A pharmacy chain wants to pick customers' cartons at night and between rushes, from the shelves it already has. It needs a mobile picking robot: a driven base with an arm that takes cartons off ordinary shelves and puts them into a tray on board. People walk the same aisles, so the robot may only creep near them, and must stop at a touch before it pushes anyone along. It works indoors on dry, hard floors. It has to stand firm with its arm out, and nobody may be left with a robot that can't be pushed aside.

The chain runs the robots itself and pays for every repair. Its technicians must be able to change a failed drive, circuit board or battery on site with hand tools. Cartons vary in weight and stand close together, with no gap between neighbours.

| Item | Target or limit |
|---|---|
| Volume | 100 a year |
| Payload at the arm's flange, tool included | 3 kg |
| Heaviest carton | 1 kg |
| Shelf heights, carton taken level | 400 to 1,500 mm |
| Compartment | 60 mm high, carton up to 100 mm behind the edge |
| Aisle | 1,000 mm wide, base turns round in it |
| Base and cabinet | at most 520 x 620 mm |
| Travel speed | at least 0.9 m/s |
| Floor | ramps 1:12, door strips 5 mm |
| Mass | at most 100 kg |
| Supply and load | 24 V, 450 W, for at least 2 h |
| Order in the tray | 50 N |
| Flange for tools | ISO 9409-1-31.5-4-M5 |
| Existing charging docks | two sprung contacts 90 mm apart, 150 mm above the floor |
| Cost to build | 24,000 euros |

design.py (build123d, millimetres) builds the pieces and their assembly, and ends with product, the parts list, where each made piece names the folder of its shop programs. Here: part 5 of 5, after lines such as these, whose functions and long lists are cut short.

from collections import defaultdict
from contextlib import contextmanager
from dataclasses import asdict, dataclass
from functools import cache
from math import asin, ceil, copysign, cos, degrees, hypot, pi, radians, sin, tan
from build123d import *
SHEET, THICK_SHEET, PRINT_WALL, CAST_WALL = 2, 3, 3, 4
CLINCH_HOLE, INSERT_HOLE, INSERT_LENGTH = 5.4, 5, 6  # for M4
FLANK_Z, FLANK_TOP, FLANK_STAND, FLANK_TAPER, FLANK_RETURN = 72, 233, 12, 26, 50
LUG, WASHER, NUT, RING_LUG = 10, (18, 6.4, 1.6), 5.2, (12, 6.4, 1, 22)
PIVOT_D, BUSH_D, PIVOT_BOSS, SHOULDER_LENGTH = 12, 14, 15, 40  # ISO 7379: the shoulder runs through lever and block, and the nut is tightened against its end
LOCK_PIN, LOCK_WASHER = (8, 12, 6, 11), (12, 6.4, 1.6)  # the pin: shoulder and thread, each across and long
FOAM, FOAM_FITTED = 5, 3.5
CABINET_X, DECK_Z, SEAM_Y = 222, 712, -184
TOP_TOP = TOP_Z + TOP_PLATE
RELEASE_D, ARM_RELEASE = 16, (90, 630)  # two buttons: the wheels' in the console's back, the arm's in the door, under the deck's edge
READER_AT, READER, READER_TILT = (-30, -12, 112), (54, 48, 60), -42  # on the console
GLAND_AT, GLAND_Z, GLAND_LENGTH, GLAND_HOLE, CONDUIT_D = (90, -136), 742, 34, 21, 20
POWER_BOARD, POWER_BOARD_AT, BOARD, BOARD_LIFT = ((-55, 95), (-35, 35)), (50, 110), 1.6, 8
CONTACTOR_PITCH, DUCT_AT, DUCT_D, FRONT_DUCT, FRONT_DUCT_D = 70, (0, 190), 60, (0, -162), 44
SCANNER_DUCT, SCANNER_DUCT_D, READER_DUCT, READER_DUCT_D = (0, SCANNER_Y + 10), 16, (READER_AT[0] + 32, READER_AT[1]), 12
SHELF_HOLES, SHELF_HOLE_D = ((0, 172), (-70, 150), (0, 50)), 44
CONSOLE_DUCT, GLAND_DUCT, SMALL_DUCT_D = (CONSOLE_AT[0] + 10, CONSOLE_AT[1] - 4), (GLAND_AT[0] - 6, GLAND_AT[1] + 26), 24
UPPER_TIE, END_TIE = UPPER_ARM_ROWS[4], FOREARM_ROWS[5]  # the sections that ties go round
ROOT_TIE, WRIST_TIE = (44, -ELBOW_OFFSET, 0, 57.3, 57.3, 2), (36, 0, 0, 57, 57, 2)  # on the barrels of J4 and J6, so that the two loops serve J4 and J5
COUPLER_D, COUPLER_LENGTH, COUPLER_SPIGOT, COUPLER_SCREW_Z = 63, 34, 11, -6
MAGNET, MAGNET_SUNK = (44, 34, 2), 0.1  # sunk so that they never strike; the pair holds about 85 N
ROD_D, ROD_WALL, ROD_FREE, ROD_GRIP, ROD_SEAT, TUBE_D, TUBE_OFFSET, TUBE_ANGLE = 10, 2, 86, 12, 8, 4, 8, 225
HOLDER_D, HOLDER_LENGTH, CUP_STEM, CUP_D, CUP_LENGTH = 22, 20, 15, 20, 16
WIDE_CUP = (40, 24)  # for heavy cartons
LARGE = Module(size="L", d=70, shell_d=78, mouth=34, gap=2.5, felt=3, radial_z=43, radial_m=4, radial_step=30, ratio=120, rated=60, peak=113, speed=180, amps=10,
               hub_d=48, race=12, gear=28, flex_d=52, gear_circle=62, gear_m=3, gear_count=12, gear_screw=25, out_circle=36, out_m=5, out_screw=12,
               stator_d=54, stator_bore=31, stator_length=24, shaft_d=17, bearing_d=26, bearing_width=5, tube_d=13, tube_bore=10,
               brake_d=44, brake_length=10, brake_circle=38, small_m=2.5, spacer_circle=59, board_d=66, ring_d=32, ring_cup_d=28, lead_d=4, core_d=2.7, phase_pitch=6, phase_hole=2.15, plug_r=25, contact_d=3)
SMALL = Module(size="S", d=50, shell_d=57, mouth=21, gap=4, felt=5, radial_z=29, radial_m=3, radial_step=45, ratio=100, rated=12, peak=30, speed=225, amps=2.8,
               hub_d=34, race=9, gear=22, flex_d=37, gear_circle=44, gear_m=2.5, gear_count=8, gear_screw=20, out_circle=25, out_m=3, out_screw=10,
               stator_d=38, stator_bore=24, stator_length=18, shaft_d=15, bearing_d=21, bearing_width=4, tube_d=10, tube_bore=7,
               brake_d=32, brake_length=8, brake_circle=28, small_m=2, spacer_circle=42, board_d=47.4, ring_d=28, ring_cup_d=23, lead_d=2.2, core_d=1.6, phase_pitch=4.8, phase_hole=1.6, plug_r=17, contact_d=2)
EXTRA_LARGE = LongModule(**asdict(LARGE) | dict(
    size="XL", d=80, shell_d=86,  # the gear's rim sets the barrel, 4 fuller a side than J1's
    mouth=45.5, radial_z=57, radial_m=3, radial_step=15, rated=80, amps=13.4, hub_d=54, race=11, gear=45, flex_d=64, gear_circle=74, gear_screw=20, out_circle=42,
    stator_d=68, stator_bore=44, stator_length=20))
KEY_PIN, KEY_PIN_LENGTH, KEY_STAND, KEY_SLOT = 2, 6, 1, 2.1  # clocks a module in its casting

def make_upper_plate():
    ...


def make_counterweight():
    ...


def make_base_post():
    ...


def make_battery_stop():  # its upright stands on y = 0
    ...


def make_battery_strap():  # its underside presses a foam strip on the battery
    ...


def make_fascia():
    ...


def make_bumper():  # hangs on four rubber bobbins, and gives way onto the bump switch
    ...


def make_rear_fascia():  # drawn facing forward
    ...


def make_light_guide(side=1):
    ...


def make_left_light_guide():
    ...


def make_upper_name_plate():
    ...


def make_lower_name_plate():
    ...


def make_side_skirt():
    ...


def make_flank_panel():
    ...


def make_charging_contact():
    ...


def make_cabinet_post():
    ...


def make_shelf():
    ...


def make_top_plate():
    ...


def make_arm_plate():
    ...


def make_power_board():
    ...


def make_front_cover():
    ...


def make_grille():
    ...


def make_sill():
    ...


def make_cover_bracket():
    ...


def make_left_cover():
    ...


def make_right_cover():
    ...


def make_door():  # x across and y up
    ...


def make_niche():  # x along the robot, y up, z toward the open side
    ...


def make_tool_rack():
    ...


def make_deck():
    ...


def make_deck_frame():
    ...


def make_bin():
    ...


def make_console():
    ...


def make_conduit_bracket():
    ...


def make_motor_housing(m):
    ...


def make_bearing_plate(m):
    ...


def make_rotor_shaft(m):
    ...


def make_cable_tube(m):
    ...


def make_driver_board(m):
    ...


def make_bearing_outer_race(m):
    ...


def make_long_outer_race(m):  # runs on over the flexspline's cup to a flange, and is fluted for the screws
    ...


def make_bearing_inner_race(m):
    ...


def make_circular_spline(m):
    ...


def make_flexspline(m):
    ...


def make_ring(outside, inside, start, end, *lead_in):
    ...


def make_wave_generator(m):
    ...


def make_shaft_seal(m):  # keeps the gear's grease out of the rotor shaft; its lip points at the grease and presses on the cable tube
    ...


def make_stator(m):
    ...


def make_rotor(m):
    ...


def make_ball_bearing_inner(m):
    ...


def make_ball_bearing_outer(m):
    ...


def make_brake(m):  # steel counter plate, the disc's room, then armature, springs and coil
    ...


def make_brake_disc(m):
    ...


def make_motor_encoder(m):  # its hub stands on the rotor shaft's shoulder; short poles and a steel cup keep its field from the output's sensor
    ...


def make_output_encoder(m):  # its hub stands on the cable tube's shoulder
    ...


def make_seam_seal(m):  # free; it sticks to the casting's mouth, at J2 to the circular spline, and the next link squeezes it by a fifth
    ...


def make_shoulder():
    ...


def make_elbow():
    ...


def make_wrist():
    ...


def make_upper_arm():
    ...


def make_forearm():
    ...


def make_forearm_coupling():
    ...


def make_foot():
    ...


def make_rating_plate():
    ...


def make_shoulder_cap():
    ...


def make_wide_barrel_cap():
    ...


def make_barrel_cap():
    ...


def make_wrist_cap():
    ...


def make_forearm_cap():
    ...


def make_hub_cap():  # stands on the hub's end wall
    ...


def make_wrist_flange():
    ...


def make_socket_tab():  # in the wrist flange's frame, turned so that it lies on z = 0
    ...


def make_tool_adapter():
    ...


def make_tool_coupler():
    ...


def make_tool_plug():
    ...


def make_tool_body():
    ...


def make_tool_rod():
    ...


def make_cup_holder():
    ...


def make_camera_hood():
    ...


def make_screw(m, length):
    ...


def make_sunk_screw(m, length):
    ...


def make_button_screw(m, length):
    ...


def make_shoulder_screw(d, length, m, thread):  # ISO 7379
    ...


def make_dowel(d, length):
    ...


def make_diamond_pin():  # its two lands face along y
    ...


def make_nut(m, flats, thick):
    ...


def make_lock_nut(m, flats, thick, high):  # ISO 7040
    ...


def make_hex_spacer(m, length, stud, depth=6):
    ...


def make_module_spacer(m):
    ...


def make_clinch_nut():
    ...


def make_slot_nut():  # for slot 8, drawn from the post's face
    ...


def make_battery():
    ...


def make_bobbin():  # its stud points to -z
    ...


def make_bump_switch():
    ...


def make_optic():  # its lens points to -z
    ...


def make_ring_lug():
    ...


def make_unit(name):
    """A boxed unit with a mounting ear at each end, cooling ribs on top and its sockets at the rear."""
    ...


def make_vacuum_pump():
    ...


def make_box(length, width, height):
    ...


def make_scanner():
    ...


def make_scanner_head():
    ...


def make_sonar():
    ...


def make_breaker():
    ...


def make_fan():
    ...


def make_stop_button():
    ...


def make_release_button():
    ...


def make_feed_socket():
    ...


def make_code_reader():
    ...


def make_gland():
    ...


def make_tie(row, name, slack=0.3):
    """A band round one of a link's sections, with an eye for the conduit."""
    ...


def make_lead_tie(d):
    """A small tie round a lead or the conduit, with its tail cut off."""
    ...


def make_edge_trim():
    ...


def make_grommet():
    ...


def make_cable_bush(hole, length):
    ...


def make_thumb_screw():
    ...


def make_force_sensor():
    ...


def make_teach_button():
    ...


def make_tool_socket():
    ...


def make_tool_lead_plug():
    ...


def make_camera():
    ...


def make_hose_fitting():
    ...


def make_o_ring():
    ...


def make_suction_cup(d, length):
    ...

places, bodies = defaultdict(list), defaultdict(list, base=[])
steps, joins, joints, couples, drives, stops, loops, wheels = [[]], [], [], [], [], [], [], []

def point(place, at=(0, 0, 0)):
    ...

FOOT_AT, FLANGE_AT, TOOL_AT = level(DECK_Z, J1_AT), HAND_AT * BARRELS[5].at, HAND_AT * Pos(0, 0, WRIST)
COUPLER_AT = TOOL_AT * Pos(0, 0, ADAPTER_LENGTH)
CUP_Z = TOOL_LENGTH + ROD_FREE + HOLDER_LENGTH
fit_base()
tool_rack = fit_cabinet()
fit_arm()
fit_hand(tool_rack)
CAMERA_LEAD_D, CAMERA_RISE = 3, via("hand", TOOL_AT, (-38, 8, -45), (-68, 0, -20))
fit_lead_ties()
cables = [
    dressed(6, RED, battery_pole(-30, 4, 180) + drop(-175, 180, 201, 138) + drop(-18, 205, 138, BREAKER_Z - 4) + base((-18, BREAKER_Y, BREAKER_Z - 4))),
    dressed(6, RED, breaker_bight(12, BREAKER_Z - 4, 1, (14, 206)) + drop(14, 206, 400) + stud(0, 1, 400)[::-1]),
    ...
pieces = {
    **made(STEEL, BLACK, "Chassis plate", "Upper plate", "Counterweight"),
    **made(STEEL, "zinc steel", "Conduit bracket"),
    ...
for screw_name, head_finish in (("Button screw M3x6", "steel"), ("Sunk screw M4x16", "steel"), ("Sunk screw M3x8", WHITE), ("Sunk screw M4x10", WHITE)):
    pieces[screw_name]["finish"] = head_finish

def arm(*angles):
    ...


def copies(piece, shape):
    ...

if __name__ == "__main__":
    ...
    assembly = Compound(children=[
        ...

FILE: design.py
        *copies("Lock screw", make_shoulder_screw(*LOCK_PIN)),  # Lock screw
        *copies("Screw M6x6", make_screw(6, 6)),  # Screw M6x6
        *copies("Pivot screw", make_shoulder_screw(PIVOT_D, SHOULDER_LENGTH, 10, 16)),  # Pivot screw
        *copies("Washer M10", make_ring(20, 10.5, 0, 2)),  # Washer M10
        *copies("Lock nut M10", make_lock_nut(10, 16, 8.4, 11.4)),  # Lock nut M10
        *copies("Screw M5x16", make_screw(5, 16)),  # Screw M5x16
        *copies("Screw M6x20", make_screw(6, 20)),  # Screw M6x20
        *copies("Base post", make_base_post()),  # Base post
        *copies("Counterweight", make_counterweight()),  # Counterweight
        *copies("Battery", make_battery()),  # Battery
        *copies("Battery strap", make_battery_strap()),  # Battery strap
        *copies("Battery stop", make_battery_stop()),  # Battery stop
        *copies("Foam strip", make_box(150, 25, FOAM)),  # Foam strip
        *copies("Wheel driver", make_unit("Wheel driver")),  # Wheel driver
        *copies("Screw M4x10", make_screw(4, 10)),  # Screw M4x10
        *copies("Bumper", make_bumper()),  # Bumper
        *copies("Bobbin", make_bobbin()),  # Bobbin
        *copies("Bump switch", make_bump_switch()),  # Bump switch
        *copies("Insert M4", make_ring(INSERT_HOLE, 4, -INSERT_LENGTH, 0)),  # Insert M4
        *copies("Lower name plate", make_lower_name_plate()),  # Lower name plate
        *copies("Dock sensor", make_optic()),  # Dock sensor
        *copies("Rear fascia", make_rear_fascia()),  # Rear fascia
        *copies("Charging contact", make_charging_contact()),  # Charging contact
        *copies("Wide washer", make_ring(*WASHER[:2], 0, WASHER[2])),  # Wide washer
        *copies("Nut M6", make_nut(6, 10, NUT)),  # Nut M6
        *copies("Ring lug", make_ring_lug()),  # Ring lug
        *copies("Lock nut M6", make_lock_nut(6, 10, NUT, 7)),  # Lock nut M6
        *copies("Breaker", make_breaker()),  # Breaker
        *copies("Button screw M4x8", make_button_screw(4, 8)),  # Button screw M4x8
        *copies("Button screw M4x12", make_button_screw(4, 12)),  # Button screw M4x12
        *copies("Screw M4x14", make_screw(4, 14)),  # Screw M4x14
        *copies("Fascia", make_fascia()),  # Fascia
        *copies("Upper name plate", make_upper_name_plate()),  # Upper name plate
        *copies("Cliff sensor", make_optic()),  # Cliff sensor
        *copies("Sonar", make_sonar()),  # Sonar
        *copies("Right light guide", make_light_guide()),  # Right light guide
        *copies("Light strip", make_box(40, 6, 2)),  # Light strip
        *copies("Left light guide", make_left_light_guide()),  # Left light guide
        *copies("Upper plate", make_upper_plate()),  # Upper plate
        *copies("Cable bush 60", make_cable_bush(DUCT_D, 9)),  # Cable bush 60
        *copies("Cable bush 16", make_cable_bush(SCANNER_DUCT_D, 7)),  # Cable bush 16
        *copies("Scanner", make_scanner()),  # Scanner
        *copies("Scanner head", make_scanner_head()),  # Scanner head
        *copies("Screw M4x16", make_screw(4, 16)),  # Screw M4x16
        *copies("Cabinet post", make_cabinet_post()),  # Cabinet post
        *copies("Screw M8x25", make_screw(8, 25)),  # Screw M8x25
        *copies("Sunk screw M6x20", make_sunk_screw(6, 20)),  # Sunk screw M6x20
        *copies("Sill", make_sill()),  # Sill
        *copies("Screw M4x18", make_screw(4, 18)),  # Screw M4x18
        *copies("Side skirt", make_side_skirt()),  # Side skirt
        *copies("Flank spacer", make_hex_spacer(4, FLANK_STAND, 8, 8)),  # Flank spacer
        *copies("Flank panel", make_flank_panel()),  # Flank panel
        *copies("Vision computer", make_unit("Vision computer")),  # Vision computer
        *copies("Vacuum pump", make_vacuum_pump()),  # Vacuum pump
        *copies("Contactor", make_unit("Contactor")),  # Contactor
        *copies("Standby battery", make_unit("Standby battery")),  # Standby battery
        *copies("Slot nut", make_slot_nut()),  # Slot nut
        *copies("Shelf", make_shelf()),  # Shelf
        *copies("Clinch nut M4", make_clinch_nut()),  # Clinch nut M4
        *copies("Cable bush 44", make_cable_bush(SHELF_HOLE_D, 5)),  # Cable bush 44
        *copies("Motion controller", make_unit("Motion controller")),  # Motion controller
        *copies("Network switch", make_unit("Network switch")),  # Network switch
        *copies("Converter", make_unit("Converter")),  # Converter
        *copies("Vacuum valve", make_unit("Vacuum valve")),  # Vacuum valve
        *copies("Board spacer M3", make_hex_spacer(3, BOARD_LIFT, 5)),  # Board spacer M3
        *copies("Power board", make_power_board()),  # Power board
        *copies("Screw M3x6", make_screw(3, 6)),  # Screw M3x6
        *copies("Top plate", make_top_plate()),  # Top plate
        *copies("Cable bush 24", make_cable_bush(SMALL_DUCT_D, 10)),  # Cable bush 24
        *copies("Arm plate", make_arm_plate()),  # Arm plate
        *copies("Screw M6x16", make_screw(6, 16)),  # Screw M6x16
        *copies("Dowel 5x12", make_dowel(5, 12)),  # Dowel 5x12
        *copies("Conduit bracket", make_conduit_bracket()),  # Conduit bracket
        *copies("Gland", make_gland()),  # Gland
        *copies("Gland nut", make_nut(20, 24, 5)),  # Gland nut
        *copies("Front cover", make_front_cover()),  # Front cover
        *copies("Grille", make_grille()),  # Grille
        *copies("Cover bracket", make_cover_bracket()),  # Cover bracket
        *copies("Screw M5x12", make_screw(5, 12)),  # Screw M5x12
        *copies("Niche", make_niche()),  # Niche
        *copies("Tool rack", make_tool_rack()),  # Tool rack
        *copies("Left cover", make_left_cover()),  # Left cover
        *copies("Right cover", make_right_cover()),  # Right cover
        *copies("Deck spacer", make_hex_spacer(4, DECK_Z - SHEET - TOP_TOP, 8, 8)),  # Deck spacer
        *copies("Deck", make_deck()),  # Deck
        *copies("Deck frame", make_deck_frame()),  # Deck frame
        *copies("Bin", make_bin()),  # Bin
        *copies("Edge trim", make_edge_trim()),  # Edge trim
        *copies("Blind grommet", make_grommet()),  # Blind grommet
        *copies("Console", make_console()),  # Console
        *copies("Cable bush 12", make_cable_bush(READER_DUCT_D, 4)),  # Cable bush 12
        *copies("Stop button", make_stop_button()),  # Stop button
        *copies("Stop button nut", make_nut(22, 26, 5)),  # Stop button nut
        *copies("Release button", make_release_button()),  # Release button
        *copies("Release button nut", make_nut(RELEASE_D, 19, 3)),  # Release button nut
        *copies("Feed socket", make_feed_socket()),  # Feed socket
        *copies("Code reader", make_code_reader()),  # Code reader
        *copies("Reader window", make_box(READER[0] - 12, READER[1] - 12, 6)),  # Reader window
        *copies("Screw M4x12", make_screw(4, 12)),  # Screw M4x12
        *copies("Door", make_door()),  # Door
        *copies("Fan", make_fan()),  # Fan
        *copies("Button screw M5x12", make_button_screw(5, 12)),  # Button screw M5x12
        *copies("Shoulder", make_shoulder()),  # Shoulder
        *copies("Motor housing L", make_motor_housing(LARGE)),  # Motor housing L
        *copies("Ball bearing outer L", make_ball_bearing_outer(LARGE)),  # Ball bearing outer L
        *copies("Ball bearing inner L", make_ball_bearing_inner(LARGE)),  # Ball bearing inner L
        *copies("Stator L", make_stator(LARGE)),  # Stator L
        *copies("Rotor shaft L", make_rotor_shaft(LARGE)),  # Rotor shaft L
        *copies("Rotor L", make_rotor(LARGE)),  # Rotor L
        *copies("Bearing plate L", make_bearing_plate(LARGE)),  # Bearing plate L
        *copies("Board spacer L", make_module_spacer(LARGE)),  # Board spacer L
        *copies("Brake L", make_brake(LARGE)),  # Brake L
        *copies("Brake disc L", make_brake_disc(LARGE)),  # Brake disc L
        *copies("Screw M2.5x14", make_screw(2.5, 14)),  # Screw M2.5x14
        *copies("Motor encoder ring L", make_motor_encoder(LARGE)),  # Motor encoder ring L
        *copies("Output bearing outer L", make_bearing_outer_race(LARGE)),  # Output bearing outer L
        *copies("Output bearing inner L", make_bearing_inner_race(LARGE)),  # Output bearing inner L
        *copies("Circular spline L", make_circular_spline(LARGE)),  # Circular spline L
        *copies("Flexspline L", make_flexspline(LARGE)),  # Flexspline L
        *copies("Wave generator L", make_wave_generator(LARGE)),  # Wave generator L
        *copies("Screw M3x25", make_screw(3, 25)),  # Screw M3x25
        *copies("Key pin", make_dowel(KEY_PIN, KEY_PIN_LENGTH)),  # Key pin
        *copies("Shaft seal L", make_shaft_seal(LARGE)),  # Shaft seal L
        *copies("Cable tube L", make_cable_tube(LARGE)),  # Cable tube L
        *copies("Output encoder ring L", make_output_encoder(LARGE)),  # Output encoder ring L
        *copies("Driver board L", make_driver_board(LARGE)),  # Driver board L
        *copies("Screw M2.5x5", make_screw(2.5, 5)),  # Screw M2.5x5
        *copies("Seam seal L", make_seam_seal(LARGE)),  # Seam seal L
        *copies("Sunk screw M4x10", make_sunk_screw(4, 10)),  # Sunk screw M4x10
        *copies("Motor housing XL", make_motor_housing(EXTRA_LARGE)),  # Motor housing XL
        *copies("Stator XL", make_stator(EXTRA_LARGE)),  # Stator XL
        *copies("Rotor shaft XL", make_rotor_shaft(EXTRA_LARGE)),  # Rotor shaft XL
        *copies("Rotor XL", make_rotor(EXTRA_LARGE)),  # Rotor XL
        *copies("Bearing plate XL", make_bearing_plate(EXTRA_LARGE)),  # Bearing plate XL
        *copies("Board spacer XL", make_module_spacer(EXTRA_LARGE)),  # Board spacer XL
        *copies("Output bearing outer XL", make_long_outer_race(EXTRA_LARGE)),  # Output bearing outer XL
        *copies("Output bearing inner XL", make_bearing_inner_race(EXTRA_LARGE)),  # Output bearing inner XL
        *copies("Circular spline XL", make_circular_spline(EXTRA_LARGE)),  # Circular spline XL
        *copies("Flexspline XL", make_flexspline(EXTRA_LARGE)),  # Flexspline XL
        *copies("Wave generator XL", make_wave_generator(EXTRA_LARGE)),  # Wave generator XL
        *copies("Cable tube XL", make_cable_tube(EXTRA_LARGE)),  # Cable tube XL
        *copies("Seam seal XL", make_seam_seal(EXTRA_LARGE)),  # Seam seal XL
        *copies("Screw M3x20", make_screw(3, 20)),  # Screw M3x20
        *copies("Barrel cap XL", make_wide_barrel_cap()),  # Barrel cap XL
        *copies("Shoulder cap", make_shoulder_cap()),  # Shoulder cap
        *copies("Screw M2.5x8", make_screw(2.5, 8)),  # Screw M2.5x8
        *copies("Barrel cap", make_barrel_cap()),  # Barrel cap
        *copies("Foot", make_foot()),  # Foot
        *copies("Cable bush 18", make_cable_bush(LARGE.way_d, 4)),  # Cable bush 18
        *copies("Rating plate", make_rating_plate()),  # Rating plate
        *copies("Upper arm", make_upper_arm()),  # Upper arm
        *copies("Hub cap", make_hub_cap()),  # Hub cap
        *copies("Elbow", make_elbow()),  # Elbow
        *copies("Motor housing S", make_motor_housing(SMALL)),  # Motor housing S
        *copies("Ball bearing outer S", make_ball_bearing_outer(SMALL)),  # Ball bearing outer S
        *copies("Ball bearing inner S", make_ball_bearing_inner(SMALL)),  # Ball bearing inner S
        *copies("Stator S", make_stator(SMALL)),  # Stator S
        *copies("Rotor shaft S", make_rotor_shaft(SMALL)),  # Rotor shaft S
        *copies("Rotor S", make_rotor(SMALL)),  # Rotor S
        *copies("Bearing plate S", make_bearing_plate(SMALL)),  # Bearing plate S
        *copies("Board spacer S", make_module_spacer(SMALL)),  # Board spacer S
        *copies("Brake S", make_brake(SMALL)),  # Brake S
        *copies("Brake disc S", make_brake_disc(SMALL)),  # Brake disc S
        *copies("Screw M2x12", make_screw(2, 12)),  # Screw M2x12
        *copies("Motor encoder ring S", make_motor_encoder(SMALL)),  # Motor encoder ring S
        *copies("Output bearing outer S", make_bearing_outer_race(SMALL)),  # Output bearing outer S
        *copies("Output bearing inner S", make_bearing_inner_race(SMALL)),  # Output bearing inner S
        *copies("Circular spline S", make_circular_spline(SMALL)),  # Circular spline S
        *copies("Flexspline S", make_flexspline(SMALL)),  # Flexspline S
        *copies("Wave generator S", make_wave_generator(SMALL)),  # Wave generator S
        *copies("Screw M2.5x20", make_screw(2.5, 20)),  # Screw M2.5x20
        *copies("Shaft seal S", make_shaft_seal(SMALL)),  # Shaft seal S
        *copies("Cable tube S", make_cable_tube(SMALL)),  # Cable tube S
        *copies("Output encoder ring S", make_output_encoder(SMALL)),  # Output encoder ring S
        *copies("Driver board S", make_driver_board(SMALL)),  # Driver board S
        *copies("Screw M2x5", make_screw(2, 5)),  # Screw M2x5
        *copies("Seam seal S", make_seam_seal(SMALL)),  # Seam seal S
        *copies("Dowel 3x8", make_dowel(3, 8)),  # Dowel 3x8
        *copies("Sunk screw M3x8", make_sunk_screw(3, 8)),  # Sunk screw M3x8
        *copies("Wrist cap", make_wrist_cap()),  # Wrist cap
        *copies("Forearm coupling", make_forearm_coupling()),  # Forearm coupling
        *copies("Screw M3x10", make_screw(3, 10)),  # Screw M3x10
        *copies("Cable bush 15", make_cable_bush(SMALL.way_d, 4)),  # Cable bush 15
        *copies("Forearm", make_forearm()),  # Forearm
        *copies("Wrist", make_wrist()),  # Wrist
        *copies("Forearm cap", make_forearm_cap()),  # Forearm cap
        *copies("Wrist flange", make_wrist_flange()),  # Wrist flange
        *copies("Teach button", make_teach_button()),  # Teach button
        *copies("Socket tab", make_socket_tab()),  # Socket tab
        *copies("Button screw M3x6", make_button_screw(3, 6)),  # Button screw M3x6
        *copies("Tool socket", make_tool_socket()),  # Tool socket
        *copies("Tool lead plug", make_tool_lead_plug()),  # Tool lead plug
        *copies("Socket nut", make_nut(8, 11, 3)),  # Socket nut
        *copies("Force sensor", make_force_sensor()),  # Force sensor
        *copies("Screw M3x12", make_screw(3, 12)),  # Screw M3x12
        *copies("Upper arm tie", make_tie(UPPER_TIE, "upper")),  # Upper arm tie
        *copies("Root tie", make_tie(ROOT_TIE, "root")),  # Root tie
        *copies("End tie", make_tie(END_TIE, "end", 1.2)),  # End tie
        *copies("Wrist tie", make_tie(WRIST_TIE, "wrist")),  # Wrist tie
        *copies("Wrap tie", make_lead_tie(CONDUIT_D + 0.2)),  # Wrap tie
        *copies("Lead tie", make_lead_tie(CAMERA_LEAD_D)),  # Lead tie
        *copies("Tool adapter", make_tool_adapter()),  # Tool adapter
        *copies("Diamond pin", make_diamond_pin()),  # Diamond pin
        *copies("Camera hood", make_camera_hood()),  # Camera hood
        *copies("Button screw M4x10", make_button_screw(4, 10)),  # Button screw M4x10
        *copies("Camera", make_camera()),  # Camera
        *copies("Tool coupler", make_tool_coupler()),  # Tool coupler
        *copies("Hose fitting", make_hose_fitting()),  # Hose fitting
        *copies("Ring magnet", make_ring(*MAGNET[:2], 0, MAGNET[2], 0.3)),  # Ring magnet
        *copies("Sunk screw M4x16", make_sunk_screw(4, 16)),  # Sunk screw M4x16
        *copies("Tool body", make_tool_body()),  # Tool body
        *copies("Tool plug", make_tool_plug()),  # Tool plug
        *copies("O-ring", make_o_ring()),  # O-ring
        *copies("Tool rod", make_tool_rod()),  # Tool rod
        *copies("Thumb screw", make_thumb_screw()),  # Thumb screw
        *copies("Tool tube", make_ring(TUBE_D, 2.5, 0, ROD_FREE + 2 * ROD_SEAT)),  # Tool tube
        *copies("Cup holder", make_cup_holder()),  # Cup holder
        *copies("Suction cup", make_suction_cup(CUP_D, CUP_LENGTH)),  # Suction cup
        *copies("Wide suction cup", make_suction_cup(*WIDE_CUP)),  # Wide suction cup
    ])
    product = {
        "name": "Pharmacy shelf-picking mobile manipulator",
        "yearly": 100,
        "pieces": pieces,
        "bodies": bodies,
        "joins": joins,
        "joints": joints,
        "stops": stops,
        "couples": couples,
        "loops": loops,
        "drives": drives,
        "tools": [{"on": "Force sensor-1", "at": point(TOOL_AT), "payload_kg": 3}],
        "carries": [{"on": ["Bin-1"], "newtons": 50}],
        "rolls": {"along": [0, -1, 0], "wheels": wheels},
        "cables": cables,
        "order": steps[0],
        "show": [
            {"move": {"roll": 250, **arm(-3, 11, 3, 1, 5, -10)}, "seconds": 1},  # along the aisle
            {"move": arm(33, 25, -3, 16, -28, -24), "seconds": 0.8},  # the cup onto a carton
            {"move": arm(-3, 11, 3, 1, 5, -10), "seconds": 0.7},  # out of the shelf
            {"move": arm(153, 0, 5, -90, 10, 90), "seconds": 1.3},  # into the bin
            {"move": arm(-61, 35, 26, -45, -142, 67), "seconds": 1.6},  # to a lower shelf on the other side
            {"move": arm(0, 0, 0, 0, 0, 0), "seconds": 1},
        ],
        "spec": {"grams": 75000,
                 "volts": 24, "watts": 450, "mates": [["Force sensor-1", "PCD 31.5"]],
                 "flows": [{"of": "air", "bar": -0.6, "in": point(COUPLER_AT, (0, 0, COUPLER_LENGTH + CUP_Z + 12)), "out": point(COUPLER_AT, (0, 0, -8)), "bore": 1.5}]},
    }
